**Product:** a horizontal high pressure triplex plunger pump for water, with its reduction gearbox built on at the side.

**Who needs it**
- Builders of sewer jetting trucks and industrial washing plants. They run on recirculated water that still carries fine grit, and lose a working day when a pump has to be stripped.

**Performance**
- At least 280 L/min delivered at 125 bar, continuously.
- Driven by a 90 kW motor at 1,500 rpm through a flexible coupling: 50 mm bore, 14 x 9 parallel key, hub up to 60 mm long.
- 8,000 h of bearing life at full load.

**Fits into**
- A booster feeds it at 2 to 3 bar. Hoses are G2 on the inlet and G1 on the outlet, and may come from either end.
- Clean water at up to 6 bar is on site, on G1/4 hoses with a 60 degree cone.
- Bolted level from below to a rigid frame built to suit, with M16 screws in at least 24 mm of thread.
- Customers need the drive on the left or on the right, without separate tooling for each.

**Limits**
- 800 x 620 x 430 mm overall, with shaft end and fittings.
- 280 kg, lifted by crane.

**Service**
- Valves are changed on site with the hoses connected.
- After weeks of standstill it must start without being opened, freed by hand without tools if need be.
- Water that leaks past the plungers must leave at one drain and never reach the oil.

**Volume:** 400 a year.

**Our shop:** CNC turning, milling, boring and grinding, tapping to 36 mm, gear hobbing without flank grinding, sheet metal cutting and welding. Outside suppliers do castings, forgings, heat treatment, plating, mouldings and standard parts.

# The design

**Flow, pressure and the force on a plunger**

I rate the pump at 138 bar, a tenth above the brief. Three 50 mm plungers with a 70 mm stroke sweep 3 x 19.63 cm2 x 7 cm = 412 cm3 a turn, or 330 L/min at 800 rpm. That leaves 50 L/min for leakage and valve lag before the 280 is at risk.

Plungers of 60 mm with a 50 mm stroke would give nearly the same flow from a smaller crank. But at 125 bar each would push with 35 kN instead of 25 kN, and every bearing in line would feel it. I keep the longer stroke. At 138 bar the force is 1,963 mm2 x 13.8 MPa = 27.1 kN, the load case for everything from plunger to crankcase.

**From 1,500 to 800 rpm**

At motor speed the plungers would average 3.5 m/s through their packing; at 800 rpm it is 1.9 m/s. Sixteen teeth on thirty give 1.875 : 1. Mean crank torque is 13.8 MPa x 412 cm3 / 2 pi = 906 Nm. With about a tenth for losses the input needs 540 Nm, or 85 kW.

Our flanks are hobbed and not ground, so spur teeth would be loud. A helix of 23 degrees over 48 mm of face gives an overlap of 1.2 teeth. It also gives thrust: 540 Nm on a 43.45 mm pitch radius is 12.4 kN, and 5.3 kN of that acts along the shaft. Two opposed taper roller bearings take it in either direction, with a shim to set their play. Pinion and gear are case-hardened 16MnCr5.

The pinion lies level with the crank. Above it, the gearbox would also fit the height limit, but the pinion's bearings would get only splash. Level, they dip in the oil, which stands at the crank's axis, and the gearbox stays at one height when the crankcase is turned over to put the drive on the other side.

**A crank that goes in from the side**

A bearing between each pair of cylinders would stiffen the crank. At 90 mm pitch with 44 mm crankpins only 46 mm is left between pins, so a 20 mm bearing would leave two webs of 13 mm, and the case would have to be split. I use two NJ2216 roller bearings at the ends and a one-piece case. The webs stay within 70 mm of the axis, so the crank passes through a 140 mm bearing seat.

With the middle plunger and one neighbour pushing, the middle of the crank is bent by 27.1 kN x (293 / 4 + 56.5 / 2) mm = 2,750 Nm, a nominal 102 MPa in the 65 mm pin. The R5 pin fillets raise that, so pins, journals and fillets are induction hardened and ground. Fatigue there and in the 18 mm end webs still has to be worked out. The shaft is forged 42CrMo4.

The rods are ductile iron, 150 mm between centres. Pressure is 12.6 MPa on the big-end shells and 33 MPa on the small-end bush, beside its oil groove. At mid-stroke the rod leans 13.5 degrees and pushes the crosshead sideways with 6.5 kN, about 1.4 MPa on its slide, less the oil window there.

**Keeping grit from the packing and water from the oil**

Plain packing would be simpler, but grit that passes it would stay on the plunger. So each plunger runs through a stainless carrier that holds the pressure packing, a flushed room behind it and a low-pressure seal. Site water runs through the three rooms in turn, by tubes between the carriers, and touches no iron.

Behind the carriers is a chamber with a drain in its lower cover. The ceramic plunger ends there, and a separate 40 mm stainless guide rod passes the oil seal, so no surface wetted by pumped water enters the oil. A flinger, a 65 mm disc between the two, stops drips from creeping on to the rod. It stays 4 mm from the oil seal at one end of the stroke and 3 mm from the carrier at the other.

**Valves that come out upwards**

Inlet valves with their own cover underneath would mean a second pressure joint, with little room to work. I stack both valves of a cylinder in one 60 mm bore, open at the top. One cover with eight M16 screws closes all three bores. A disc spring clamps each stack, and the hoses at the ends stay connected.

Each valve is a unit of seat, valve, spring and cage. With the outlet at pressure and the chamber filling, 39 kN of pressure and up to 4 kN from the disc spring pass down through the lower cage. Its windows leave 332 mm2, so the stress is 130 MPa; the cages are cut from hardened and tempered stainless bar.

That leaves the underside free for three hand screws, which push the inlet valves 3.5 mm off their seats after a standstill.

**The head**

The manifold is ductile iron, nickel plated inside and out against the water. Between neighbouring 72 mm chambers there are 18 mm of metal, which see 13.8 x 72 / 18 = 55 MPa on average with all chambers loaded. The outlet gallery cuts through the upper ones, so the stress is higher there, and that is the place to watch in the pressure test. That test doesn't show fatigue: the pumping chambers are loaded 800 times a minute, so the edges of their crossing bores must be calculated before release. Eight M16 screws of class 10.9 hold it. Even with all three 82 mm carrier bores at pressure they share 219 kN. The inner four take the most, about 36 kN each against a proof load of 130 kN.

The inlet gallery is 52 mm across, for 2.6 m/s, and the outlet 30 mm. The outlets are tapped G1 directly. G2 is beyond our taps, so it is turned in stainless sleeves pressed into the inlets. Both ends have both ports; the unused pair is plugged.

**Making 400 a year**

Crankcase and gearbox are sand-cast grey iron, with draft, cored bores and 3 mm of stock. The crankcase's outside is alike top and bottom. Covers that carry little load are cast aluminium, to save mass. Each gearbox half has its pinion bearing seat and dowel holes bored in one set-up, which lines up the two bearings.

Rods and caps are faced, dowelled and bored as pairs. Carriers, cages and the smaller fittings are turned from bar. Brackets, flingers and gaskets are cut from sheet; the brackets' bend is beyond our shop and our suppliers' trades, so it must become a weld. Bearings, shells, seals, ceramic plungers, keys and screws are bought.

**Order of assembly**

Crossheads, with guide rods and rods attached, go in through the rear opening and are pushed forward. The crank follows from the side, then bearing cover and gearbox housing, then the rod caps. Gear, pinion and gearbox cover come next.

Oil seals, flingers and plungers go in from the front. The three carriers, linked by their tubes, slide over the plungers together. The head, already filled with its valves, is bolted on, and the rear and inspection covers close the case.

**Check against the brief**

- 280 L/min at 125 bar: to be tested; 330 L/min swept, about 313 expected at 138 bar.
- 90 kW motor: to be tested; 85 kW estimated at 138 bar. The 50 mm shaft end is 62 mm long, with a 14 x 9 key: met.
- 8,000 h: to be tested; the worse of the present main bearings, which must be replaced, is estimated at 9,800 h at 125 bar, before the tilt below is counted. Missed with the drive on the other side: the thrust then falls on the smaller pinion bearing, for about 4,000 h. That side needs a second gear pair of opposite hand, cut with the same hob, so that the larger bearing takes the thrust. Either pair does this only while the top of the crank turns toward the head, which an arrow on the case must show.
- Ports at both ends: met.
- Booster at 2 to 3 bar: filling at 2 bar and full speed is to be tested.
- Fine grit: the life of packing and valves in it is to be tested.
- Site water on G1/4 hoses: the fittings match; 6 bar is missed until the booster runs, then to be tested, see below.
- M16 threads: met, 28 mm deep.
- Drive on either side without separate tooling: met; the castings are the same, and the oil way and flushing holes are drilled to suit.
- Size: met as drawn, about 720 x 551 x 384 mm; the guard must keep within 800 x 620 x 430 mm.
- Mass: to be weighed with guard and new brackets; 245 kg is specified, 280 kg allowed. Two brackets share the 2.4 kN when it is lifted; the one beside the gearbox takes more than half, so the lift is to be tested. Each must first be worked out for its true share, with the fourfold margin usual in lifting.
- Valve change with hoses connected: met.
- Start after standstill, and leakage kept from the oil: provided for, to be tested.
- One drain for leakage: missed in part; what passes the packing leaves with the flushing water, and only the rest at the drain. The flushing outlet and the drain must empty into one open funnel.

Weak spots, all still open:

- The gear flanks have almost no margin at the worst crank angle, and run louder than ground ones. The pair needs a wider face, worked out to ISO 6336.
- The crank tilts about 2.4 mrad in its roller bearings, more than the 1 mrad or so that catalogues allow, which costs them life. Spherical roller bearings of the same size must replace them, the one beside the gear free to slide in its seat; their life with the gear's thrust has to be worked out.
- At the end of its stroke a plunger stops 1.1 mm from the valve cage, so the lengths in that chain need checking on the first pumps. General tolerances (ISO 2768-m) on case, rod and plunger alone add up to 0.5 + 0.5 + 0.3 = 1.3 mm, so closer ones must be set first.
- Flushing water at 6 bar pushes the packing back with 692 N, more than its spring's estimated 533 N, so the booster must start first. A 2 bar pressure reducer must go in the hose: 1,154 mm2 x 0.2 MPa = 231 N, under half the spring's force.
- Oil temperature, estimated at 88 C, needs a test run. So hot a case burns hands and needs a perforated guard, fitted for that run.
- The hand screws hang 41.5 mm below the mounting face, so the frame must stop short of the head.

The model below still lacks all of this. Brackets, guard, crank bearings, both gear pairs, the fatigue sums and the plunger chain's tolerances hold up its release; reducer and funnel can come with the hoses.

design.py (build123d, millimetres) builds the pieces and their assembly, and ends with product, the parts list, where each made piece names the folder of its shop programs. Its other words: bodies: what moves as one, the first standing still; joins: how the copies of a body hold; joints: a tree, each at 0 in the pose drawn; holds_by: the pair that keeps a setting, or hand, or load; stops: copies that meet at the end of a range; loops: pins that close a linkage; couples: gears, screws, belts and cables; followers: pushed along until they touch; springs: their two ends; order: each copy with the way it comes from, and how far; show: about six seconds of the product at work; stands: false if it is held, hung or bolted down; mounted: what a wall, door or bench holds; yearly: how many are made in a year; spec: the ratings, loads, sizes and flows of such a product; tolerances: datums, sizes and fits that matter, by piece. Part 1 of 3:

FILE: design.py
"""High pressure triplex plunger pump with a side gearbox: 50 mm plungers, 70 mm stroke, 330 L/min at 138 bar, fed by a booster at 2 to 3 bar."""
import math
from functools import cache

from build123d import *


# Threads: major diameter, pitch, tap drill. The G sizes are ISO 228 pipe threads.
M6, M8, M10, M12, M16, M24F = (6, 1, 5), (8, 1.25, 6.8), (10, 1.5, 8.5), (12, 1.75, 10.2), (16, 2, 14), (24, 1.5, 22.5)
G14, G12, G1, G2 = (13.157, 1.337, 11.8), (20.955, 1.814, 19), (33.249, 2.309, 30.5), (59.614, 2.309, 56.7)
CLEARANCE, SPOT_FACE = {M6: 6.6, M10: 11, M16: 17.5}, {M10: 18, M16: 26, G14: 23, G12: 28, G1: 50}
TAP_DEPTH = {M6: 12, M10: 22, M16: 30, M24F: 22, G14: 13, G12: 16, G1: 16}
AXIS_H = 181  # plunger axes above the floor; all heights below are from these axes, all lengths from the crank
STOCK, DRAFT = 3, 2  # on castings
GASKET = 0.5
SLIP = 0.06  # running and slip fits, off the shaft
TIGHT = 0.03  # interference of the roller bearings' rings; C3 play and the pinion's shim allow for it
FLOAT = 0.4  # end play of the crankshaft
PLATING = 0.025  # electroless nickel, inside the head too: the bores in which O-rings seal are cut larger by it
RING_GROOVE = {1.5: (2, 1.15), 2: (2.65, 1.6), 3: (5.5, 2.4)}  # O-ring cord: width and depth of its groove
ANTI_EXTRUSION = 1.5  # a PTFE ring shares the groove of each 3 mm cord, on its low pressure side
LEAD_IN = 1.5  # at 30 degrees, where seals and bearings enter a bore

# Crank drive
PITCH = 90
CYLINDERS = [-PITCH, 0, PITCH]
THROW, ROD_L, PHASES = 35, 150, [120, 0, 240]
CRANKPIN_D, CRANKPIN_W, CRANKPIN_FILLET = 65, 44, 5  # the fillets are hardened and ground with the pins
WEB_D, WEB_THROW, CHEEK = 94, 21, (102, 24)  # the webs are set in, to pass through a main bearing's seat
MAIN_BEARING, MAIN_Y = (80, 140, 33), 130  # NJ2216 and its inner face
MAIN_END, JOURNAL_R, SPIGOT_D = MAIN_Y + MAIN_BEARING[2], (MAIN_BEARING[0] + TIGHT) / 2, MAIN_BEARING[1] - TIGHT - SLIP
JOURNAL_FILLET = 2  # the most that the NJ2216's corner takes; hardened and ground with the journals
SPIGOT_END = MAIN_END + FLOAT / 2
BIG_END_D, BIG_END_R, BIG_END_W, BIG_END_CHAMFER, SHELL_W = 69, 44.5, CRANKPIN_W - 0.4, 3, 33
SMALL_END_D, SMALL_END_R, SMALL_END_W = 36, 24, 30
BUSH_BORE, BUSH_D = 32.06, SMALL_END_D + 0.05  # ISO 4379, E6 and s6: pressed in, the bore closes to 32.02
OIL_HOLE, OIL_FUNNEL, OIL_GROOVE, CAP_OIL, EYE_OIL = 6, 11, (4, 0.8), [-30, 30], [-90, 90]  # splash oil enters both ends of a rod on their unloaded sides
ROD_BOLT, ROD_EAR, CAP_EAR, EAR_W, ROD_THREAD, CAP_HOLE = 43.5, 30, 28, 110, 25, 10.5
CAP_DOWELS, CAP_DOWEL_D, CAP_DOWEL_DEPTH = [(-ROD_BOLT, 13), (ROD_BOLT, -13)], 4, 6.5
TANG_R, TANG_D, TANG_L = 33, 6, 4  # notch for the tang that keeps a shell from turning
WRIST_D, WRIST_L, CIRCLIP_GROOVE = 32, 52, (33.7, 1.3)  # DIN 472 groove
GUIDE_D, CROSSHEAD_NOSE, CROSSHEAD_SKIRT = 70, 44, 30
CROSSHEAD_POCKET, POCKET_R, POCKET_FLOOR, CROSSHEAD_OIL = (58, 32), 7, 26, 12  # the pocket's corners clear the small end as cast
GUIDE_ROD_D, GUIDE_ROD_L, ROD_STUB, ROD_NOSE = 40, 85, (25, 17), (16, 10)
STUB_PIN, STUB_PIN_AT = (6, 40), 8.5  # the stub is a close slip fit: the shoulder pushes, and this spring pin pulls
PLUNGER_D, PLUNGER_L, PLUNGER_RECESS, FLINGER_D, FLINGER_T = 50, 117, 12, 65, 1

# Crankcase
CASE_FRONT, CASE_REAR, CASE_SIDE = -370, 130, 171
CASE_HALF, NECK_HALF, NECK_H, FLANGE_H = 168, 157, 73, 62
ROOF_R, ROOF_X, ROOF_H, NOSE_R = 480, -20, 127, 68
WALL, ROOM_HALF, ROOM_REAR, GUIDE_END, REAR_OPENING = 13, 148, 100, -115, (260, 140)
LANTERN_X, LANTERN_SIZE, WINDOW_SIZE = (-320, -244), (272, 100), (54, 224)
OIL_SEAL, OIL_SEAL_X = (GUIDE_ROD_D, 72, 8), -232
GUIDE_VENT = (34, 40, 120)  # lets oil and air out ahead of each crosshead
GUIDE_OIL_X, GUIDE_OIL_D = -150, 24  # oil runs through these onto the crossheads and small ends
RIB_Y = 60
RIB = [(-226, 16, 0), (-218, 36, 6), (-204, 54, 11), (-175, 68, 11), (-125, 76, 11), (-60, 76, 11), (0, 76, 11), (55, 74, 10), (95, 68, 7), (126, 56, 0)]  # x, width, height
RIB_GROOVE = [(-183, 8, 9.5), (-177, 19, 6.5), (-163, 27, 4.5), (-125, 32, 4), (-60, 34, 4), (0, 34, 4), (55, 32, 4), (95, 26, 4), (118, 14, 4)]
BOSS_Y, BOSS_R, BOSS_LOW, BOSS_HIGH, BOSS_SPOT, BOSS_THREAD = 132, 18, 116, 139.5, 36, 28
LOW_BOSSES, HIGH_BOSSES = [-196, 110], [-158, 72]
BOSS_TAILS = [[(-196, 36, 22), (-160, 28, 12), (-122, 12, 0)], [(-150, 38, 27), (-110, 32, 16), (-62, 12, 0)], [(68, 38, 17), (40, 32, 9), (2, 12, 0)]]
PLATE_SIZE, PLATE_Z = (36, 64), 135
COVER_R, COVER_PCD, COVER_SEAT, JACK_R, JACK_ANGLES = 105, 165, 6, 91, [45, 180, 315]
OIL_PLUGS, OIL_PLUG_DEPTH = [(43, 114), (43, -114)], 32
OIL_WAY, OIL_WAY_D, OIL_WAY_L = (0, 92), 12, 42  # under the far bearing, into the gearbox
LID_X, LID_Z, LID_SIZE, LID_R, LID_T, LID_SCREW, LID_SINK = -281, 71, (74, 290), 20, 6, 126, 13.6
DRAIN_R, DRAIN_H = 16, 14
FLUSH_X, FLUSH_SEAT, TUBE_SLOT = -331, 70, 20
REAR_SIZE, REAR_R, REAR_SEAT, REAR_CROWN = (324, 186), 28, 10, 39
REAR_SCREWS = [(-149, 0), (-75, 82), (75, 82), (149, 0), (75, -82), (-75, -82)]
FILLER_AT, FILLER_TILT, FILLER_DEPTH = (0, 68, 37), 20, 48
BRACKET_T, BRACKET_W, BRACKET_BACK, BRACKET_EYE, BRACKET_EYE_D, BRACKET_HOLE = 6, 42, 31, 42, 25, 17

# Gearbox
MODULE, HELIX, PINION_Z, GEAR_Z = 5, 23, 16, 30
BACKLASH = (0.2, 0.45)  # of the pair: as hobbed, and at most after the quench, which is drawn
PITCH_R = {z: MODULE * z / 2 / math.cos(math.radians(HELIX)) for z in (PINION_Z, GEAR_Z)}
CENTRES = 125
BOX_R, BOX_NOSE_R, BOX_WALL, BOX_JOINT, BOX_TOP, BOX_BOSS = 115, 76, 12, 240, 281, 298
BOX_BACK, BOX_OUTER = CASE_SIDE + GASKET, BOX_JOINT + GASKET
BOX_DEPTH, BOX_FLOOR, BOX_SEAT, LUG_R = BOX_JOINT - BOX_BACK, 14, 21, 12
INNER_BEARING, OUTER_BEARING = (40, 80, 24.75, 23, 19), (55, 100, 26.75, 25, 21)  # 32208 and 32211: bore, outside, and widths in all, of cone and of cup
INNER_Y, OUTER_Y, SHIM = 205, 260, (80, 99.7, 0.5)  # the cones' shoulders; the shim behind the outer cup is picked for 0.05 of end play
INNER_CUP, OUTER_CUP, CUP_ANGLE = INNER_Y - INNER_BEARING[2], OUTER_Y + OUTER_BEARING[2], 14.5
SHAFT_SEAL, SEAL_TRACK, DOWEL_D, DOWEL_DEPTH = (55, 75, 8), 54.85, 10, 13  # the cone passes clear over the seal's track
SEAT_POSITION = 0.05  # of the pinion's bearing seats and the dowel holes, bored in one set-up in each half
PINION_TEETH, GEAR_TEETH, HUB_Y, HUB_D, GEAR_BORE = (207, 259), (209, 257), 177, 110, 78
INPUT_D, INPUT_Y, INPUT_END = 50, 300, 362
INPUT_KEY, GEAR_KEY = (14, 9, 56, 5.5), (22, 14, 70, 9)  # DIN 6885: width, height, length, depth in the shaft
INPUT_KEY_Y, GEAR_KEY_Y, CRANK_END = 332, 213, 251
HUB_KEYWAY = GEAR_BORE / 2 + 5.4
RETAINER_D, RETAINER_T, RETAINER_SCREWS = 95, 7, [(0, -20), (0, 20)]
RETAINER_SPIGOT_D, RETAINER_SPIGOT_L = GEAR_BORE - 0.4, 5  # stiffens the retainer and centres it in the gear, clear of the crank's end

# Head
VALVE_X, HEAD_FACE, HEAD_HALF, HEAD_TOP, HEAD_BELLY = -463, 49, 160, 131, -122
HEAD_BACK = CASE_FRONT - VALVE_X
BOLT_ROWS, HEAD_BOLT_Z, HEAD_BOLT_SEAT, TOP_BOLT_X, TOP_BOLT_SEAT = [PITCH * (k - 1.5) for k in range(4)], 42.5, 41, 36, 19
HEAD_BOLTS = [(y, z) for z in (HEAD_BOLT_Z, -HEAD_BOLT_Z) for y in BOLT_ROWS]
TOP_BOLTS = [(x, y) for x in (-TOP_BOLT_X, TOP_BOLT_X) for y in BOLT_ROWS]
TOP_BOSS_R, FOOT_Z = 21, -114
PORT_Y, OUTLET_Z, INLET_Z, OUTLET_BOSS_D, INLET_BOSS_D = 168, 95, -84, 48, 76
PORT_BOSS = [(0, 124), (20, 116), (29, 95), (28, 66), (19, 30), (8, 0), (19, -28), (34, -58), (39.5, -84), (28, -112), (0, -123.5)]
OUTLET_D, INLET_D, PORT_DEPTH, OUTLET_DRILLED = 30, 52, 22, 50
SLEEVE_D, SLEEVE_L, SLEEVE_COLLAR, SLEEVE_Y = 66, 21, 4, 165  # the G2 thread is beyond the shop's taps, so it is turned in a collared sleeve
SLEEVE_SPOT, SLEEVE_RING = 82, (SLEEVE_D + 2 * RING_GROOVE[2][0], RING_GROOVE[2][1])  # an O-ring under the collar seals the seam
SLEEVE_DEPTH = SLEEVE_L + 0.5  # only the collar seats
PRIMER_Z, PRIMER_SEAT, PRIMER_THREAD = 18, 53, 24
VALVE_BORE, CHAMBER_D, THROAT_D, PLUNGER_BORE = 60, 72, 42, 56
SEAT_Z, SEAT_H, SEAT_SPIGOT, SEAT_BORE, CAGE_H, VALVE_LIFT = -54, 19, 5, 36, 67, 7
VALVE_LEVELS = [SEAT_Z + SEAT_H, SEAT_Z + 2 * SEAT_H + CAGE_H]
PLUG_Z = VALVE_LEVELS[1] + CAGE_H
CAGE_BORE, CAGE_BRIDGE, CAGE_WINDOWS, CAGE_WINDOW_D = 52, (30, 37), [14, 50], 22  # a claw in the upper windows draws a valve unit out
VALVE_DISC, VALVE_HUB, STEM_D, VALVE_GUIDE_D = 5, 12, 10, 14
SPRING_SEAT_D, SPRING_SEAT_Z = 30, CAGE_BRIDGE[0] - 2  # the guide's flange, by which the spring keeps it in the cage
VALVE_SPRING = (28, 2, SPRING_SEAT_Z - VALVE_DISC)  # outside, wire, fitted length
STACK_SPRING = (56, 28.5, 2, 2.8)  # DIN 2093 B56 clamps each valve stack: outside, bore, thickness, fitted height (3.6 free)
CARRIER_X, CARRIER_D, CARRIER_HEAD_D, CARRIER_HEAD_L, PACKING_D = -318, 76, 82, 20, 63
CARRIER_STEP = CARRIER_X - CASE_FRONT
CARRIER_L, CARRIER_SEAT = CARRIER_STEP + CARRIER_HEAD_L, CARRIER_HEAD_L + 0.2  # the head closes on the crankcase, not on the carriers
CARRIER_RING, LOW_SEAL, LOW_SEAL_GROOVE = CARRIER_L - 8, (PLUNGER_D, 58, 5.5), (2.5, 8.5)
# Flushing water runs from nipple to nipple through the three seal rooms in turn, and touches no iron
CARRIER_FLUSH, FLUSH_HOLE, FLUSH_ROOM, SOCKET_D, SOCKET_DEPTH, TUBE_D, TUBE_RING = CARRIER_X - FLUSH_X, 5, (58, 10), 10, 5, 9.8, 2
SOCKETS, MIDDLE_SOCKETS, TUBE_END = [0, 90], [0, 180], CARRIER_D / 2 - SOCKET_DEPTH + 0.2
TUBE_L, NIPPLE_TIP, NIPPLE_HEX, NIPPLE_HEX_H, NIPPLE_STUD, NIPPLE_RELIEF = PITCH - 2 * TUBE_END, FLUSH_SEAT - TUBE_END, 19, 10, 12, (11, 2.15)
STACK, SUPPORT_L, BACKUP_L, PACKING_L, HEAD_RING_L = 16, 6, 2, 15, 8  # from the carrier's tail
PACKING_SPRING = (62, 5.5, 35)  # coiled within 0.3 across, since it swells in its bore as it is compressed; it holds the stack against the flushing water
SPRING_AT = STACK + SUPPORT_L + BACKUP_L + PACKING_L + HEAD_RING_L
SPRING_DEPTH = SPRING_AT + PACKING_SPRING[2] - CARRIER_STEP
LIFTER_Z, LIFTER_TRAVEL, LIFTER_HEX, LIFTER_BORE = -126, 7, 27, 16
LIFTER_RECESS, LIFTER_COLLAR = (29.4, 1), (32, 3)  # the recess centres the copper ring under the collar
LIFTER_BODY_Z, LIFTER_STOP, LIFTER_END = LIFTER_Z + LIFTER_RECESS[1] - 2, -7, -24
HEX_H, BODY_RELIEF, SPINDLE_RELIEF, SPINDLE_THREAD = 12, (21.6, 3.15), 9.4, LIFTER_STOP - 4
KNOB_D, KNOB_H, KNOB_RECESS, KNOB_BORE, KNOB_PIN, KNOB_NOTCH = 42, 43, (33, 20), 10, 13, (14, 10)
FLUTE_D, FLUTE_R, SHORT_FLUTE = 10, 24, 22
FLUTES = [(22.5 + 45 * k, SHORT_FLUTE if k in (3, 4) else KNOB_H) for k in range(8)]  # angle, length


def polar(r, angle, x=0):
    return x + r * math.cos(math.radians(angle)), r * math.sin(math.radians(angle))


def slope(height, angle=DRAFT):
    return height * math.tan(math.radians(angle))


COVER_SCREWS = [polar(COVER_PCD / 2, 22.5 + 45 * k) for k in range(8)]
JACK_HOLES = [polar(JACK_R, a) for a in JACK_ANGLES]
BOX_SCREWS = [polar(BOX_R, a) for a in (-65, 0, 65)] + [p for s in (-1, 1) for p in (polar(BOX_R + 4, s * 124), polar(BOX_NOSE_R + 4, s * 137, -CENTRES))]
BOX_DOWELS = [polar(BOX_R - 1, a) for a in (92, -92)]
LID_SCREWS = [(0, -LID_SCREW), (0, LID_SCREW)]
IN_LINE = [(y, 0) for y in CYLINDERS]

# Machined faces, z out of the metal
X, Y, Z = Vector(1, 0, 0), Vector(0, 1, 0), Vector(0, 0, 1)
CASE_FRONT_FACE, CASE_REAR_FACE = Plane(X * CASE_FRONT, -Y, -X), Plane(X * CASE_REAR, Y, X)
CASE_NEAR_FACE, CASE_FAR_FACE = Plane(-Y * CASE_SIDE, X, -Y), Plane(Y * CASE_SIDE, X, Y)
CASE_TOP_FACE, CASE_BOTTOM_FACE = Plane(Z * BOSS_HIGH, X, Z), Plane(-Z * BOSS_HIGH, X, -Z)
HEAD_BACK_FACE, HEAD_FRONT_FACE = Plane(X * HEAD_BACK, Y, X), Plane(-X * HEAD_FACE, -Y, -X)
HEAD_TOP_FACE, HEAD_BOTTOM_FACE = Plane(Z * HEAD_TOP, Y, Z), Plane(Z * LIFTER_Z, Y, -Z)
PORT_FACES = [Plane(-Y * PORT_Y, Z, -Y), Plane(Y * PORT_Y, Z, Y)]
FILLER_FACE = Plane(FILLER_AT, X, (0, *polar(1, FILLER_TILT)))
ROD_JOINT_FACE, CAP_JOINT_FACE = Plane((0, 0, 0), Y, X), Plane((0, 0, 0), Y, -X)
ROD_BOLTS = [(-ROD_BOLT, 0), (ROD_BOLT, 0)]
LOW_HOLES, HIGH_HOLES = ([(x, y) for x in xs for y in (-BOSS_Y, BOSS_Y)] for xs in (LOW_BOSSES, HIGH_BOSSES))
LID_HOLES = [(LID_X, y) for _, y in LID_SCREWS]
FLUSH_PORTS = [(FLUSH_X, -PITCH), (FLUSH_X, PITCH)]
TOP_HOLES, PRIMER_HOLES = [(y, x) for x, y in TOP_BOLTS], [(y, PRIMER_Z) for y in CYLINDERS]
DOWN, UP = (Align.CENTER, Align.CENTER, Align.MAX), (Align.CENTER, Align.CENTER, Align.MIN)


# ---------------------------------------------------------------- features
def holes(face, points, d, depth, above=10):
    """Plain holes in the part being built."""
    with Locations(*[face * Pos(x, y, above) for x, y in points]):
        Cylinder(d / 2, depth + above, align=DOWN, mode=Mode.SUBTRACT)


def tapped(face, points, thread, depth=None, drilled=None):
    """Tapped holes, drilled three pitches deeper unless told otherwise."""
    depth = depth or TAP_DEPTH[thread]
    holes(face, points, thread[0], depth)
    holes(face, points, thread[2], drilled or depth + 3 * thread[1])


def lead_in(face, points, d):
    with Locations(*[face * Pos(x, y) for x, y in points]):
        Cone(d / 2, d / 2 + slope(LEAD_IN, 30), LEAD_IN, align=DOWN, mode=Mode.SUBTRACT)


def radial(r, angle, z=0):
    """The plane that touches a cylinder about z."""
    return Plane((*polar(r, angle), z), Z, (*polar(1, angle), 0))


def oil_holes(faces, depth):
    """Holes whose funnels catch the splash."""
    with Locations(*faces):
        CounterSinkHole(OIL_HOLE / 2, OIL_FUNNEL / 2, depth, counter_sink_angle=90)


def hexagon(flats, z0, z1):
    with BuildSketch(Plane.XY.offset(z0)) as waste:
        Circle(flats)
        RegularPolygon(flats / 2, 6, major_radius=False, mode=Mode.SUBTRACT)
    return extrude(waste.sketch, z1 - z0, mode=Mode.PRIVATE)


def chamfered(points):
    """A profile whose corners (r, z, c) are broken by c."""
    out = []
    for before, p, after in zip(points[-1:] + points, points, points[1:] + points[:1]):
        here = Vector(p[:2])
        out += [tuple(here + (Vector(q[:2]) - here).normalized() * p[2])[:2] for q in (before, after)] if len(p) > 2 else [p]
    return out


def turned(profile):
    with BuildPart() as part:
        with BuildSketch(Plane.XZ):
            Polygon(*chamfered(profile), align=None)
        revolve(axis=Axis.Z)
    return part.part


def ring(bore, d, length, c=0.5):
    return [(bore / 2, 0, c), (d / 2, 0, c), (d / 2, length, c), (bore / 2, length, c)]


def groove(r, floor, z0, z1):
    return [(r, z0), (floor, z0), (floor, z1), (r, z1)]


def ring_groove(bore, z, cord, play=SLIP):
    """An O-ring groove on a piece that slips into this bore."""
    w, depth = RING_GROOVE[cord]
    return groove((bore - play) / 2, bore / 2 - depth, z - w / 2, z + w / 2)


def egg(r0, r1, apart):
    """Two circles and their tangents: r0 at the origin, r1 along -x."""
    lean = 90 + math.degrees(math.asin((r0 - r1) / apart))
    with BuildSketch() as sketch:
        with BuildLine():
            ThreePointArc(polar(r0, -lean), (r0, 0), polar(r0, lean))
            Line(polar(r0, lean), polar(r1, lean, -apart))
            ThreePointArc(polar(r1, lean, -apart), (-apart - r1, 0), polar(r1, -lean, -apart))
            Line(polar(r1, -lean, -apart), polar(r0, -lean))
        make_face()
    return sketch.sketch


def boss(r, height, edge, draft=DRAFT):
    """A drafted boss that hangs from its top face at z = 0."""
    with BuildPart() as part:
        Cone(r + slope(height, draft), r, height, align=DOWN)
        fillet(part.edges().sort_by(Axis.Z)[-1], edge)
    return part.part


def spindle_shape(*points):
    """A smooth body about z, through (r, z)."""
    with BuildPart() as part:
        with BuildSketch(Plane.XZ):
            with BuildLine():
                Spline(*points)
                Polyline(points[-1], (0, points[-1][1]), (0, points[0][1]), points[0])
            make_face()
        revolve(axis=Axis.Z)
    return part.part


# ---------------------------------------------------------------- crankcase
def on_roof(x, y):
    """The plane across the curved roof at x, its y out of the roof."""
    out = Vector((x - ROOF_X) / ROOF_R, 0, math.cos(math.asin((x - ROOF_X) / ROOF_R)))
    return Plane(Vector(ROOF_X, y, ROOF_H - ROOF_R) + out * ROOF_R, Y, Y.cross(out))


def ridge(y, rows, flank):
    """A rib along the roof through rows of x, width and height; flank is the slope of its sides."""
    with BuildPart() as part:
        for x, width, height in rows:
            with BuildSketch(on_roof(x, y)) as section:
                Polygon(*[(s * (width / 2 - h * flank), h - 0.5) for s, h in ((-1, -6), (1, -6), (1, height), (-1, height))], align=None)
                fillet(section.vertices().group_by(Axis.Y)[-1], 4)
        loft()
    return part.part

def case_profile(inset, rear):
    """The upper half of the side view: nose, roof and rear."""
    centre = Vector(ROOF_X, ROOF_H - ROOF_R)
    nose = Vector(ROOF_X - math.sqrt((ROOF_R - NOSE_R) ** 2 - centre.Y ** 2), 0)
    blend, r = centre + (nose - centre).normalized() * (ROOF_R - inset), ROOF_R - inset
    tip, end = nose - X * (NOSE_R - inset), (rear, centre.Y + math.sqrt(r ** 2 - (rear - ROOF_X) ** 2))
    with BuildSketch() as sketch:
        with BuildLine():
            RadiusArc(tip, blend, NOSE_R - inset)
            RadiusArc(blend, end, r)
            Polyline(end, (rear + slope(end[1], 1.5), 0), tip)
        make_face()
    return sketch.sketch


def flanked(profile, half, edge):
    """One quarter of a body: a side view drawn out to a drafted flank with a round edge."""
    flank = Plane(Y * half, X, (0, 1, slope(1)))
    with BuildPart() as part:
        extrude(Plane.XZ * profile, -half, dir=-Y)
        split(bisect_by=flank, keep=Keep.BOTTOM)
        fillet([e for e in part.faces().sort_by(Axis.Y)[-1].edges() if e.center().Z > 1 and CASE_FRONT < e.center().X < CASE_REAR], edge)
    return part.part


def side_pad(outline):
    """The upper half of a pad on the far flank."""
    with BuildPart() as pad:
        extrude(Plane.XZ.offset(-140) * outline, 45, dir=Y)
        split(bisect_by=Plane((0, CASE_SIDE + STOCK - 1, 130), X, (0, 1, slope(1, 1.2))), keep=Keep.BOTTOM)
        split(bisect_by=Plane.XY)
    return pad.part


@cache
def case_casting():
    """The crankcase's outside as cast. It is alike top and bottom, so that it can be turned over for the drive to change sides."""
    with BuildSketch() as neck:
        with BuildLine():
            front = CASE_FRONT - STOCK
            Polyline((-328, NECK_H), (-200, NECK_H), (-200, 0), (front - slope(FLANGE_H), 0), (front, FLANGE_H))
            TangentArc((-328, NECK_H), (front, FLANGE_H), tangent=(-1, 0))
        make_face()
    with BuildPart() as furrow:
        for x, width, floor in RIB_GROOVE:
            with BuildSketch(on_roof(x, RIB_Y)), Locations((0, floor + 10)):
                Ellipse(width * 0.55, 10)
        loft()
    with BuildSketch() as cover_pad:
        Circle(COVER_R + 2)
    with BuildSketch() as plug_pad, Locations(Location((OIL_PLUGS[0][0], OIL_PLUGS[0][1] - 50), -90)):
        add(egg(24, 17, 50))
    with BuildPart() as corners:  # at the rear the corners draw in to those of the cover
        for x, *size in ((CASE_FRONT, 420, 340, 60), (60, 390, 300, 60), (CASE_REAR + 8, 340, 208, 54)):
            with BuildSketch(Plane.YZ.offset(x)):
                RectangleRounded(*size)
        loft(ruled=True)
    with BuildPart() as case:
        add(flanked(case_profile(0, CASE_REAR + STOCK), CASE_HALF, 9))
        add(corners.part, mode=Mode.INTERSECT)
        add(ridge(RIB_Y, RIB, 1.2))
        fillet(case.edges(Select.NEW), 6)
        for x in sorted(LOW_BOSSES + HIGH_BOSSES):
            add(Pos(x, BOSS_Y, (BOSS_LOW if x in LOW_BOSSES else BOSS_HIGH) + 2) * boss(BOSS_R, 50, 3, 5))
            fillet(case.edges(Select.NEW), 5)
        add(furrow.part, mode=Mode.SUBTRACT)
        add(flanked(neck.sketch, NECK_HALF, 7))
        for rows in BOSS_TAILS:
            add(ridge(BOSS_Y, rows, 0.25))
        add(side_pad(cover_pad.sketch))
        with BuildSketch(Plane.XY.offset(PLATE_Z)):  # pad for the rating plate
            with Locations((0, PLATE_SIZE[1] / 4 + 2)):
                Rectangle(PLATE_SIZE[0] + 4, PLATE_SIZE[1] / 2 + 4)
        extrude(amount=-12, taper=-30)
        split(bisect_by=Plane.XZ, keep=Keep.BOTTOM)
        for half, x0, x1 in ((NECK_HALF, CASE_FRONT - 2, -280), (CASE_HALF, -293, CASE_REAR + 2)):  # bead along the parting line
            with BuildSketch(Plane.YZ.offset(x0)):
                Polygon((half - 6, 0), (half + 2.5, 0), (half + 2, 2), (half - 1, 4.5), (half - 6, 4.5), align=None)
            extrude(amount=x1 - x0)
        mirror(about=Plane.XZ)
        add(side_pad(plug_pad.sketch).mirror(Plane.XZ))
        mirror(about=Plane.XY)
    return case.part


@cache
def case_core():
    """Crank room, cored bores, and the lantern in which the plungers run."""
    lantern_x = sum(LANTERN_X) / 2
    with BuildPart() as core:
        extrude(Plane.XZ * case_profile(WALL, ROOM_REAR - 2), ROOM_HALF, both=True)
        split(bisect_by=Plane.YZ.offset(-205))
        mirror(about=Plane.XY)
        fillet(core.edges().filter_by(lambda e: abs(e.center().Z) > 1 and abs(e.center().Y) > 1), 8)
        with BuildSketch(Plane.XZ), Locations((GUIDE_END - 100, 0)):  # the block round the crosshead guides
            RectangleRounded(200, GUIDE_D + 2 * WALL, 8)
        extrude(amount=CASE_HALF, both=True, mode=Mode.SUBTRACT)
        for side in (-1, 1):
            with Locations(Plane(Y * side * (MAIN_Y - 1), X, -Y * side)):
                add(boss(COVER_PCD / 2 + 6, 25, 3, 15), mode=Mode.SUBTRACT)
            for points, z in ((LOW_HOLES, BOSS_LOW), (HIGH_HOLES[2:], BOSS_HIGH)):  # metal under the mounting threads keeps them blind
                with Locations(*[Plane((x, y, side * (z - 44)), X, -Z * side) for x, y in points]):
                    add(boss(BOSS_R + 2, 45, 5, 5), mode=Mode.SUBTRACT)
        with BuildSketch(Plane.YZ.offset(OIL_SEAL_X + 2)), Locations(*IN_LINE):
            RectangleRounded(*GUIDE_VENT[1:], 8)
        extrude(amount=GUIDE_VENT[0])
        with Locations(*[(GUIDE_OIL_X, y) for y in CYLINDERS]):
            Cylinder(GUIDE_OIL_D / 2, GUIDE_D + 3 * WALL)
        with BuildSketch(Plane.YZ.offset(ROOM_REAR - 10)):
            RectangleRounded(*REAR_OPENING, 15)
        extrude(amount=80)
        Cylinder(MAIN_BEARING[1] / 2 - STOCK, 2 * CASE_SIDE + 80, rotation=(90, 0, 0))
        with BuildPart(Plane.YZ.offset(lantern_x)) as lantern:
            Box(*LANTERN_SIZE, LANTERN_X[1] - LANTERN_X[0])
            fillet(lantern.edges(), 5)
        with BuildSketch(), Locations((LID_X, 0)):
            RectangleRounded(*WINDOW_SIZE, 15)
        extrude(amount=NECK_H + 25, both=True)
        for d, x0, x1 in ((GUIDE_D, lantern_x, GUIDE_END + 10), (CARRIER_D, CASE_FRONT - 45, lantern_x)):
            with BuildSketch(Plane.YZ.offset(x0)), Locations(*IN_LINE):
                Circle(d / 2 - STOCK)
            extrude(amount=x1 - x0)
        for d, x, way in ((OIL_SEAL[1], LANTERN_X[1] - 1, X), (GUIDE_D, GUIDE_END + 1, -X)):  # lead-ins for the oil seals and the crossheads
            with Locations(*[Plane((x, y, 0), Y, way) for y in CYLINDERS]):
                Cone(d / 2 + slope(5, 30), d / 2 - slope(6, 30), 11, align=UP)
        with BuildSketch(Plane.YZ.offset(CASE_FRONT - 45)):  # the flushing tubes slide in with the carriers
            Rectangle(2 * PITCH, TUBE_SLOT)
        extrude(amount=lantern_x - CASE_FRONT + 45)
    return core.part


def make_crankcase():
    with BuildPart() as case:
        add(case_casting())
        add(case_core(), mode=Mode.SUBTRACT)
        for face in (CASE_FRONT_FACE, CASE_REAR_FACE, CASE_NEAR_FACE, CASE_FAR_FACE, CASE_TOP_FACE, CASE_BOTTOM_FACE):
            split(bisect_by=face, keep=Keep.BOTTOM)
        holes(CASE_FRONT_FACE, IN_LINE, CARRIER_D, LANTERN_X[0] - CASE_FRONT + 5)
        holes(CASE_FRONT_FACE, IN_LINE, OIL_SEAL[1], OIL_SEAL_X - CASE_FRONT)
        holes(CASE_FRONT_FACE, IN_LINE, GUIDE_D, GUIDE_END - CASE_FRONT + 5)
        tapped(CASE_FRONT_FACE, HEAD_BOLTS, M16)
        tapped(CASE_REAR_FACE, REAR_SCREWS, M10)
        for face in (CASE_NEAR_FACE, CASE_FAR_FACE):
            holes(face, [(0, 0)], MAIN_BEARING[1] - TIGHT, CASE_SIDE - MAIN_Y + 3)  # the covers' spigots push the outer rings to their depth
            lead_in(face, [(0, 0)], MAIN_BEARING[1] - TIGHT)
            tapped(face, COVER_SCREWS, M10)
        tapped(CASE_NEAR_FACE, OIL_PLUGS, G12, drilled=OIL_PLUG_DEPTH)
        holes(CASE_FAR_FACE, [OIL_WAY], OIL_WAY_D, OIL_WAY_L)
        for face in (CASE_TOP_FACE, CASE_BOTTOM_FACE):
            low, lid = face.offset(BOSS_LOW - BOSS_HIGH), face.offset(LID_Z - GASKET - BOSS_HIGH)
            holes(low, LOW_HOLES, BOSS_SPOT, 0, 30)
            tapped(low, LOW_HOLES, M16, BOSS_THREAD)
            tapped(face, HIGH_HOLES, M16, BOSS_THREAD)
            with BuildSketch(lid), Locations((LID_X, 0)):
                RectangleRounded(LID_SIZE[0] + 2, LID_SIZE[1] + 2, LID_R + 1)
            extrude(amount=10, mode=Mode.SUBTRACT)
            tapped(lid, LID_HOLES, M6)
        flush = CASE_BOTTOM_FACE.offset(FLUSH_SEAT - BOSS_HIGH)  # for the two flushing nipples
        holes(flush, FLUSH_PORTS, SPOT_FACE[G14], 0)
        tapped(flush, FLUSH_PORTS, G14, drilled=NIPPLE_TIP)
    return case.part


@cache
def bearing_cover_casting():
    spigot, reach = MAIN_BEARING[1] / 2, MAIN_END - BOX_BACK - STOCK
    with BuildPart() as petal:
        with BuildSketch():
            Ellipse(58, 22)
            split(bisect_by=Plane.XZ)
        revolve(axis=Axis.X)
        split(bisect_by=Plane.XY.offset(-18))
    with BuildPart() as cover:
        with BuildSketch(Plane.XZ) as section:
            with BuildLine():
                Polyline((42, 17), (37, 17), (33, 13.5), (0, 13.5), (0, -STOCK), (spigot - 10, -STOCK), (spigot - 8, reach), (spigot + 2.5, reach), (spigot + 3, -STOCK), (COVER_R, -STOCK), (COVER_R - 0.2, 2), (COVER_R - 5, 9.5))
                TangentArc((42, 17), (COVER_R - 5, 9.5), tangent=(1, -0.03))
            make_face()
            fillet(section.vertices().filter_by(lambda v: v.Y > -1 and v.X > 1 and v.X != 42), 3)
        revolve(axis=Axis.Z)
        with Locations((0, 0, COVER_SEAT + 18)), PolarLocations(95, 8):
            add(petal.part, mode=Mode.SUBTRACT)
    return cover.part


def make_bearing_cover():
    spigot, reach = SPIGOT_D / 2, SPIGOT_END - BOX_BACK
    with BuildPart() as cover:
        add(bearing_cover_casting())
        add(turned([(0, -20), (120, -20), (120, 0), (spigot, 0), (spigot, reach), (0, reach)]), mode=Mode.SUBTRACT)
        seat = Plane.XY.offset(COVER_SEAT)
        holes(seat, COVER_SCREWS, SPOT_FACE[M10], 0, 20)
        holes(seat, COVER_SCREWS, CLEARANCE[M10], 10)
        holes(seat, JACK_HOLES, M8[0], 10)
    return cover.part


def pillow(size, r, base, edge, crown, rounded):
    """A drafted block from z = base whose top is arched across y."""
    with BuildPart() as part:
        with BuildSketch(Plane.XY.offset(base)):
            RectangleRounded(*size, r)
        extrude(amount=crown - base + 1, taper=DRAFT + 1)
        with BuildSketch(Plane.YZ):
            radius = ((size[1] / 2) ** 2 + (crown - edge) ** 2) / 2 / (crown - edge)
            with Locations((0, crown - radius)):
                Circle(radius)
        extrude(amount=size[0], both=True, mode=Mode.INTERSECT)
        fillet(part.faces().sort_by(Axis.Z)[-1].edges(), rounded)
    return part.part


@cache
def rear_cover_casting():
    with BuildPart() as room:
        add(pillow((REAR_SIZE[0] - 28, REAR_SIZE[1] - 28), 15, -STOCK, 11, REAR_CROWN - 9, 6))
        with BuildSketch(Plane.XY.offset(-STOCK)):  # metal round the screws and the filler's thread
            with Locations(*REAR_SCREWS):
                Circle(19)
            with Locations((0, 70)):
                RectangleRounded(44, 44, 10)
        extrude(amount=40, taper=-3, mode=Mode.SUBTRACT)
    with BuildPart() as filler:
        with BuildSketch(FILLER_FACE.offset(2)):
            add(Pos(0, 60) * Rot(0, 0, 90) * egg(28, 23, 60))
        extrude(amount=-85)
        split(bisect_by=Plane.XY)
    with BuildPart() as cover:
        add(pillow(REAR_SIZE, REAR_R, -STOCK, REAR_SEAT + 3, REAR_CROWN, 8))
        add(filler.part)
        add(room.part, mode=Mode.SUBTRACT)
        with BuildSketch(Plane.XY.offset(REAR_SEAT + 1.5)):  # notches for the screws
            for x, y in REAR_SCREWS:
                with Locations((x, y + math.copysign(15, y)) if y else (x + math.copysign(15, x), y)):
                    SlotCenterToCenter(30, 22, rotation=90 * bool(y))
        extrude(amount=30, taper=-4, mode=Mode.SUBTRACT)
    return cover.part


def make_rear_cover():
    with BuildPart() as cover:
        add(rear_cover_casting())
        split(bisect_by=Plane.XY)
        seat = Plane.XY.offset(REAR_SEAT)
        holes(seat, REAR_SCREWS, SPOT_FACE[M10], 0)
        holes(seat, REAR_SCREWS, CLEARANCE[M10], 15)
        holes(FILLER_FACE, [(0, 0)], SPOT_FACE[G1], 0)
        tapped(FILLER_FACE, [(0, 0)], G1, drilled=FILLER_DEPTH)
    return cover.part


def drop(r, length):
    """Half of a teardrop on z = 0, its tip toward -x."""
    with BuildPart() as part:
        with BuildSketch():
            add(egg(r, 2, length))
            split(bisect_by=Plane.XZ)
        revolve(axis=Axis.X)
        split(bisect_by=Plane.XY.offset(1))
    return part.part


@cache
def lid_casting():
    with BuildPart() as lid:
        with BuildSketch(Plane.XY.offset(-2)):
            RectangleRounded(*LID_SIZE, LID_R)
        extrude(amount=LID_T + 2, taper=3)
        fillet(lid.edges().group_by(Axis.Z)[-1], 2)
        with Locations(*[(12, y, LID_T - 3) for y in CYLINDERS[::2]]):
            add(drop(14, 44))
        with Locations((16, 0, 0)):
            add(drop(13, 48))
        with Locations((0, 0, DRAIN_H)):  # tapped in the lower cover only
            add(boss(DRAIN_R, DRAIN_H - 2, 1))
    return lid.part


def make_inspection_cover(drain=False):
    with BuildPart() as lid:
        add(lid_casting())
        split(bisect_by=Plane.XY)
        with Locations(*[(x, y, LID_T) for x, y in LID_SCREWS]):
            CounterSinkHole(CLEARANCE[M6] / 2, LID_SINK / 2, counter_sink_angle=90)
        if drain:
            holes(Plane.XY, [(0, 0)], G12[0], 1, DRAIN_H + 1)  # G1/2 drain
    return lid.part


def make_drain_cover():
    return make_inspection_cover(drain=True)


def make_lifting_bracket():
    t, r = BRACKET_T, BRACKET_W / 2
    with BuildPart() as bracket:
        with BuildSketch(Plane.XZ) as side:
            Polygon((r, 0), (r, t), (t - BRACKET_BACK, t), (t - BRACKET_BACK, BRACKET_EYE + r), (-BRACKET_BACK, BRACKET_EYE + r), (-BRACKET_BACK, 0), align=None)
            fillet(side.vertices().sort_by_distance((t - BRACKET_BACK, t))[0], t)  # a bend radius of one thickness
            fillet(side.vertices().sort_by_distance((-BRACKET_BACK, 0))[0], 2 * t)
        extrude(amount=r, both=True)
        fillet(bracket.edges().filter_by(Axis.X).group_by(Axis.Z)[-1] + bracket.edges().filter_by(Axis.Z).group_by(Axis.X)[-1], r - 1)
        holes(Plane.XY, [(0, 0)], BRACKET_HOLE, 1)
        holes(Plane.YZ.offset(-BRACKET_BACK), [(0, BRACKET_EYE)], BRACKET_EYE_D, 1)
    return bracket.part


def make_rating_plate():
    with BuildPart() as plate:
        with BuildSketch():
            RectangleRounded(*PLATE_SIZE, 4)
        extrude(amount=1)
    return plate.part


def gasket(outline, opening, points, d):
    with BuildPart() as sheet:
        with BuildSketch():
            add(outline)
            add(opening, mode=Mode.SUBTRACT)
            with Locations(*points):
                Circle(d / 2, mode=Mode.SUBTRACT)
        extrude(amount=GASKET)
    return sheet.part


def make_side_gasket():
    return gasket(Circle(COVER_R - 0.5), Circle(MAIN_BEARING[1] / 2 + 0.5), COVER_SCREWS + [OIL_WAY], OIL_WAY_D)


def make_rear_gasket():
    return gasket(RectangleRounded(REAR_SIZE[0] - 1, REAR_SIZE[1] - 1, REAR_R), RectangleRounded(*REAR_OPENING, 15), REAR_SCREWS, CLEARANCE[M10])


def make_inspection_gasket():
    return gasket(RectangleRounded(*LID_SIZE, LID_R), RectangleRounded(*WINDOW_SIZE, 15), LID_SCREWS, 7)


def make_gearbox_gasket():
    outline = egg(BOX_R, BOX_NOSE_R, CENTRES) + [Pos(p) * Circle(LUG_R - 2) for p in BOX_SCREWS + BOX_DOWELS]
    return gasket(outline, egg(BOX_R - BOX_WALL, BOX_NOSE_R - BOX_WALL, CENTRES), BOX_SCREWS + BOX_DOWELS, CLEARANCE[M10])


# ---------------------------------------------------------------- gearbox
PINION_AT = (-CENTRES, 0)


def round_lug(point, r, length):
    return Pos(*point, length) * boss(r - slope(length + STOCK, 3), length + STOCK, 2, 3)


def pointed_lug(point, r, length):
    """It leans in toward the wall, and its nose runs out there."""
    inward = Vector(max(-CENTRES, min(point[0], 0)) - point[0], -point[1]).normalized()
    nose = spindle_shape((r, -2 * STOCK), (r - 0.4, 0.4 * length), (0.72 * r, 0.78 * length), (3, length))
    return split(Plane(point, z_dir=Z + inward * slope(1, 3)) * nose, Plane.XY.offset(-STOCK), mode=Mode.PRIVATE)


def box_shell(depth, floor, lug, lengths):
    """Half of the gearbox as cast: its joint lies on z = 0 and it is closed at z = depth."""
    with BuildPart() as room:
        extrude(Pos(0, 0, -STOCK) * egg(BOX_R - BOX_WALL, BOX_NOSE_R - BOX_WALL, CENTRES), depth - floor + STOCK, dir=Z, taper=DRAFT)
        fillet(room.edges().group_by(Axis.Z)[-1], 4)
    with BuildPart() as shell:
        extrude(Pos(0, 0, -STOCK) * egg(BOX_R, BOX_NOSE_R, CENTRES), depth + STOCK, dir=Z, taper=DRAFT)
        fillet(shell.edges().group_by(Axis.Z)[-1], 9)
        for points, r, length in zip((BOX_SCREWS, BOX_DOWELS), (LUG_R, LUG_R - 2), lengths):
            add([lug(point, r, length) for point in points])
        add(room.part, mode=Mode.SUBTRACT)
    return shell.part


@cache
def gearbox_housing_casting():
    spigot = MAIN_BEARING[1] / 2
    with BuildPart() as housing:
        add(box_shell(BOX_DEPTH - 2, BOX_FLOOR - 2, pointed_lug, (58, 44)))
        with Locations((0, 0, BOX_DEPTH + 2)):
            add(boss(COVER_R - 1, 8, 0.5, 10))
        with Locations((0, 0, BOX_JOINT - MAIN_END + STOCK)):
            add(boss(spigot + STOCK, 14, 1))
        with Locations(Plane((*PINION_AT, BOX_JOINT - INNER_Y), X, -Z)):
            add(boss(INNER_BEARING[1] / 2 + 8, 24, 2))
        with Locations((0, 0, BOX_DEPTH - BOX_FLOOR - 1)):
            Cone(spigot - 8, spigot - 7, 30, align=UP, mode=Mode.SUBTRACT)
        with Locations((*PINION_AT, BOX_JOINT - INNER_CUP + 1.5)):
            add(boss(INNER_BEARING[1] / 2 - 5, 30, 1, 4), mode=Mode.SUBTRACT)
    return housing.part


JOINT_FACE = Plane((0, 0, 0), X, -Z)  # of either half of the gearbox


def make_gearbox_housing():
    spigot, end = SPIGOT_D / 2, BOX_JOINT - SPIGOT_END
    with BuildPart() as housing:
        add(gearbox_housing_casting())
        split(bisect_by=Plane.XY)
        add(turned([(0, end), (spigot, end), (spigot, BOX_DEPTH), (BOX_R, BOX_DEPTH), (BOX_R, end + 10), (0, end + 10)]), mode=Mode.SUBTRACT)
        holes(JOINT_FACE, [PINION_AT], INNER_BEARING[1] - TIGHT, BOX_JOINT - INNER_CUP)
        lead_in(JOINT_FACE.offset(INNER_Y - BOX_JOINT), [PINION_AT], INNER_BEARING[1] - TIGHT)
        tapped(JOINT_FACE, BOX_SCREWS, M10)
        holes(JOINT_FACE, BOX_DOWELS, DOWEL_D, DOWEL_DEPTH)
        holes(JOINT_FACE, COVER_SCREWS, SPOT_FACE[M10], BOX_DEPTH - BOX_FLOOR + 1)
        holes(JOINT_FACE, COVER_SCREWS, CLEARANCE[M10], BOX_DEPTH + 1)
        holes(JOINT_FACE, [OIL_WAY], OIL_WAY_D, BOX_DEPTH + 1)
    return housing.part


CUP_MOUTH, CUP_SEAT, SEAL_FACE = 20.5, OUTER_CUP + SHIM[2] - BOX_OUTER, Plane.XY.offset(BOX_BOSS - BOX_OUTER)  # from the cover's joint

@cache
def gearbox_cover_casting():
    with BuildPart() as cover:
        add(box_shell(BOX_TOP - BOX_OUTER, 8.5, round_lug, (33, 20)))
        with Locations((*PINION_AT, BOX_BOSS - BOX_OUTER)):
            add(boss(OUTER_BEARING[1] / 2 + 8, 22, 4, 5))
        with Locations(Plane((*PINION_AT, CUP_MOUTH), X, -Z)):
            add(boss(BOX_NOSE_R - BOX_WALL + 1, 14, 1))
        with Locations((*PINION_AT, CUP_SEAT - 2)):
            add(boss(OUTER_BEARING[1] / 2 - 5.5, 30, 1, 4), mode=Mode.SUBTRACT)
            Cone(SHAFT_SEAL[1] / 2 - 4, SHAFT_SEAL[1] / 2 - 2.5, 30, mode=Mode.SUBTRACT)
    return cover.part


def make_gearbox_cover():
    with BuildPart() as cover:
        add(gearbox_cover_casting())
        split(bisect_by=Plane.XY)
        holes(JOINT_FACE, [PINION_AT], OUTER_BEARING[1] - TIGHT, CUP_SEAT)
        lead_in(JOINT_FACE.offset(-CUP_MOUTH), [PINION_AT], OUTER_BEARING[1] - TIGHT)
        holes(SEAL_FACE, [PINION_AT], *SHAFT_SEAL[1:])
        lead_in(SEAL_FACE, [PINION_AT], SHAFT_SEAL[1])
        holes(JOINT_FACE, BOX_SCREWS, CLEARANCE[M10], BOX_SEAT + 1)
        holes(JOINT_FACE, BOX_DOWELS, DOWEL_D + 0.03, DOWEL_DEPTH)
        holes(Plane.XY.offset(BOX_SEAT), BOX_SCREWS, SPOT_FACE[M10], 0, 30)
    return cover.part


def toothed(teeth, z0, z1, hand):
    """Helical involute teeth as a 20 degree rack generates them; at mid-width a tooth points along x."""
    r, lean, pressure, nose = PITCH_R[teeth], math.radians(HELIX), math.radians(20), 0.25 * MODULE
    twist = hand * math.degrees((z1 - z0) * math.tan(lean) / r)

    def generated(across, depth, angle):
        across, off = across / math.cos(lean) + BACKLASH[1] / 4, depth * math.cos(lean) / math.tan(angle)
        return polar(math.hypot(off, r - depth), math.degrees(math.atan2(off, r - depth) + (across - off) / r))

    centre = 1.25 * MODULE - nose
    flat = math.pi * MODULE / 4 - centre * math.tan(pressure) - nose / math.cos(pressure)
    flank = [generated(math.pi * MODULE / 4 - depth * math.tan(pressure), depth, pressure) for depth in (MODULE * k / 4 for k in range(-4, 4))]
    flank += [generated(flat + nose * math.cos(a), centre + nose * math.sin(a), a) for a in map(math.radians, (20, 30, 45, 65, 90))]
    with BuildSketch() as gap:
        with BuildLine():
            Spline(*flank, *[(x, -y) for x, y in reversed(flank)])
            Line(flank[0], (flank[0][0], -flank[0][1]))
        make_face()
    with BuildSketch() as sketch:
        Circle(r + MODULE)
        with PolarLocations(0, teeth, 180 / teeth):
            add(gap.sketch, mode=Mode.SUBTRACT)
    return Solid.extrude_linear_with_rotation(Pos(0, 0, z0) * Rot(0, 0, -twist / 2) * sketch.face(), (0, 0, z0), Z * (z1 - z0), twist)


def keyway(key, d, z):
    """A closed keyway on the +x side of a shaft."""
    with BuildPart() as slot:
        with BuildSketch(Plane((d / 2 - key[3], 0, z), Z, X)):
            SlotOverall(key[2], key[0])
        extrude(amount=key[1])
    return slot.part


def pinion_profile(r):
    inner, outer = (INNER_BEARING[0] + TIGHT) / 2, (OUTER_BEARING[0] + TIGHT) / 2
    end, step = INNER_Y - INNER_BEARING[3], OUTER_Y + OUTER_BEARING[3]
    return [(0, end), (inner, end, 1), (inner, INNER_Y), (inner + 5, INNER_Y), (inner + 5, PINION_TEETH[0]), (r, PINION_TEETH[0]),
            (r, PINION_TEETH[1]), (outer + 5, PINION_TEETH[1]), (outer + 5, OUTER_Y), (outer, OUTER_Y), (outer, step), (SEAL_TRACK / 2, step + 1), (SEAL_TRACK / 2, INPUT_Y, 1.5),
            (INPUT_D / 2, INPUT_Y), (INPUT_D / 2, INPUT_END, 1), (0, INPUT_END)]


def make_pinion_shaft():
    with BuildPart() as pinion:
        add(turned(pinion_profile(PITCH_R[PINION_Z] - 2 * MODULE)))
        add(toothed(PINION_Z, *PINION_TEETH, 1))
        add(keyway(INPUT_KEY, INPUT_D, INPUT_KEY_Y), mode=Mode.SUBTRACT)
    return pinion.part


def gear_profile(r):
    return [(GEAR_BORE / 2, HUB_Y, 1), (HUB_D / 2, HUB_Y, 1), (HUB_D / 2, GEAR_TEETH[0]), (r, GEAR_TEETH[0]), (r, GEAR_TEETH[1]), (GEAR_BORE / 2, GEAR_TEETH[1], 1)]


def make_gear():
    with BuildPart() as gear:
        add(toothed(GEAR_Z, *GEAR_TEETH, -1))
        holes(Plane.XY.offset(GEAR_TEETH[1]), [(0, 0)], HUB_D - 10, 60)
        add(turned(gear_profile(PITCH_R[GEAR_Z] - 2 * MODULE)))
        with Locations((HUB_KEYWAY / 2, 0, GEAR_KEY_Y)):
            Box(HUB_KEYWAY, GEAR_KEY[0], 100, mode=Mode.SUBTRACT)
    return gear.part


SPACER = ring(MAIN_BEARING[0] + 0.2, 98, HUB_Y - MAIN_END)
RETAINER = [(0, -RETAINER_SPIGOT_L), (RETAINER_SPIGOT_D / 2, -RETAINER_SPIGOT_L, 0.5), (RETAINER_SPIGOT_D / 2, 0), (RETAINER_D / 2, 0, 0.5), (RETAINER_D / 2, RETAINER_T, 1), (0, RETAINER_T)]


def make_gear_spacer():
    return turned(SPACER)


def make_gear_retainer():
    with BuildPart() as retainer:
        add(turned(RETAINER))
        holes(Plane.XY, RETAINER_SCREWS, CLEARANCE[M10], RETAINER_SPIGOT_L + 1)
    return retainer.part


# ---------------------------------------------------------------- crank drive
PINS = [polar(THROW, -phase) for phase in PHASES]
COLLAR_R = MAIN_BEARING[0] / 2 + 7
FORGE_DRAFT = 12
NECKS = [(y + s * (CRANKPIN_W / 2 - 9), pin, CRANKPIN_D / 2 + 2.5) for y, pin in zip(CYLINDERS, PINS) for s in (-1, 1)]
WEBS = [(y + s * (CRANKPIN_W / 2 + 1), polar(WEB_THROW, -phase), WEB_D / 2) for y, phase in zip(CYLINDERS, PHASES) for s in (-1, 1)]
WEBS += [(z + math.copysign(3, z), *web) for z, *web in (WEBS[0], WEBS[-1])]  # the end webs have a rim
CHEEKS = [(y + PITCH / 2 + s * CHEEK[1] / 2, ((a[0] + b[0]) / 2, (a[1] + b[1]) / 2), CHEEK[0] / 2) for y, a, b in zip(CYLINDERS, PINS, PINS[1:]) for s in (-1, 1)]
CRANK_SECTIONS = [(-MAIN_END - 4, (0, 0), 42.5), (-MAIN_Y - 7, (0, 0), 42.5), (-MAIN_Y - 2, (0, 0), COLLAR_R), (-MAIN_Y + 5, (0, 0), COLLAR_R), *sorted(NECKS + WEBS + CHEEKS),
                  (MAIN_Y - 5, (0, 0), COLLAR_R), (MAIN_Y + 2, (0, 0), COLLAR_R), (MAIN_Y + 7, (0, 0), 42.5), (HUB_Y, (0, 0), 42.5), (CRANK_END + 4, (0, 0), 41.5)]
JOURNALS = [(0, -MAIN_END), (JOURNAL_R, -MAIN_END, 1), (JOURNAL_R, -MAIN_Y), (COLLAR_R + 2, -MAIN_Y), (COLLAR_R + 2, MAIN_Y), (JOURNAL_R, MAIN_Y),
            (JOURNAL_R, HUB_Y - 1, 0.5), (GEAR_BORE / 2 - 0.01, HUB_Y - 1), (GEAR_BORE / 2 - 0.01, CRANK_END, 1), (0, CRANK_END)]


@cache
def crank_forging():
    with BuildPart() as forging:
        for z, centre, r in CRANK_SECTIONS:
            with BuildSketch(Plane.XY.offset(z) * Pos(centre)):
                with BuildLine():
                    ridge_at = r / math.cos(math.radians(FORGE_DRAFT))
                    Line((ridge_at, 0), polar(r, FORGE_DRAFT))
                    CenterArc((0, 0), r, FORGE_DRAFT, 180 - 2 * FORGE_DRAFT)
                    Line(polar(r, 180 - FORGE_DRAFT), (-ridge_at, 0))
                    mirror(about=Plane.XZ)
                make_face()
        loft(ruled=True)
        for end, way in ((CRANK_END + 3.8, 1), (-MAIN_END - 3.8, -1)):
            for s in (-1, 1):
                split(bisect_by=Plane(Z * end, X, (0, s * slope(1, 3.5), way)), keep=Keep.BOTTOM)
    return forging.part


def make_crankshaft():
    with BuildPart() as relief:
        with BuildSketch(Plane.XZ), Locations(((CRANKPIN_D - SLIP) / 2 + 20, 0)):
            RectangleRounded(40, CRANKPIN_W, CRANKPIN_FILLET)
        revolve(axis=Axis.Z)
    with BuildPart() as crank:
        add(crank_forging())
        add(turned([(p[0] + 30, p[1]) if p[0] > COLLAR_R else p for p in JOURNALS]), mode=Mode.INTERSECT)
        journals = crank.edges().filter_by(GeomType.CIRCLE).filter_by(lambda e: math.isclose(e.radius, JOURNAL_R))
        fillet(journals.filter_by(lambda e: math.isclose(abs(e.center().Z), MAIN_Y)), JOURNAL_FILLET)
        with Locations(*[(*pin, y) for y, pin in zip(CYLINDERS, PINS)]):
            add(relief.part, mode=Mode.SUBTRACT)
        add(keyway(GEAR_KEY, GEAR_BORE, GEAR_KEY_Y), mode=Mode.SUBTRACT)
        tapped(Plane.XY.offset(CRANK_END), RETAINER_SCREWS, M10)
    return crank.part


def big_end(ear):
    """Half of a big end as cast, on the +x side of its joint, above its parting."""
    with BuildPart() as half:
        with BuildSketch() as outline:
            Circle(BIG_END_R + 1)
            RectangleRounded(2 * ear, EAR_W, 3)
            split(bisect_by=Plane.YZ.offset(-STOCK))
            Circle(BIG_END_D / 2 - STOCK, mode=Mode.SUBTRACT)
        extrude(amount=BIG_END_W / 2 + 2, taper=1.5)
    return half.part


@cache
def rod_casting():
    with BuildPart() as rod:
        add(big_end(ROD_EAR).mirror(Plane.YZ))
        with BuildSketch():
            Polygon((-36, 13.5), (-ROD_L + 18, 12), (-ROD_L + 18, -12), (-36, -13.5), align=None)
        extrude(amount=11, taper=3)
        with BuildSketch(Plane.XY.offset(11)), Locations((-57, 0)):
            add(egg(7.5, 6.5, 56))
        extrude(amount=-6, taper=15, mode=Mode.SUBTRACT)
        with BuildSketch(), Locations((-ROD_L, 0)):
            Circle(SMALL_END_R)
            Circle(SMALL_END_D / 2 - STOCK, mode=Mode.SUBTRACT)
        extrude(amount=SMALL_END_W / 2 + 2, taper=1.5)
        mirror(about=Plane.XY)
    return rod.part


@cache
def cap_casting():
    with BuildPart() as cap:
        add(big_end(CAP_EAR + 2))
        mirror(about=Plane.XY)
    return cap.part
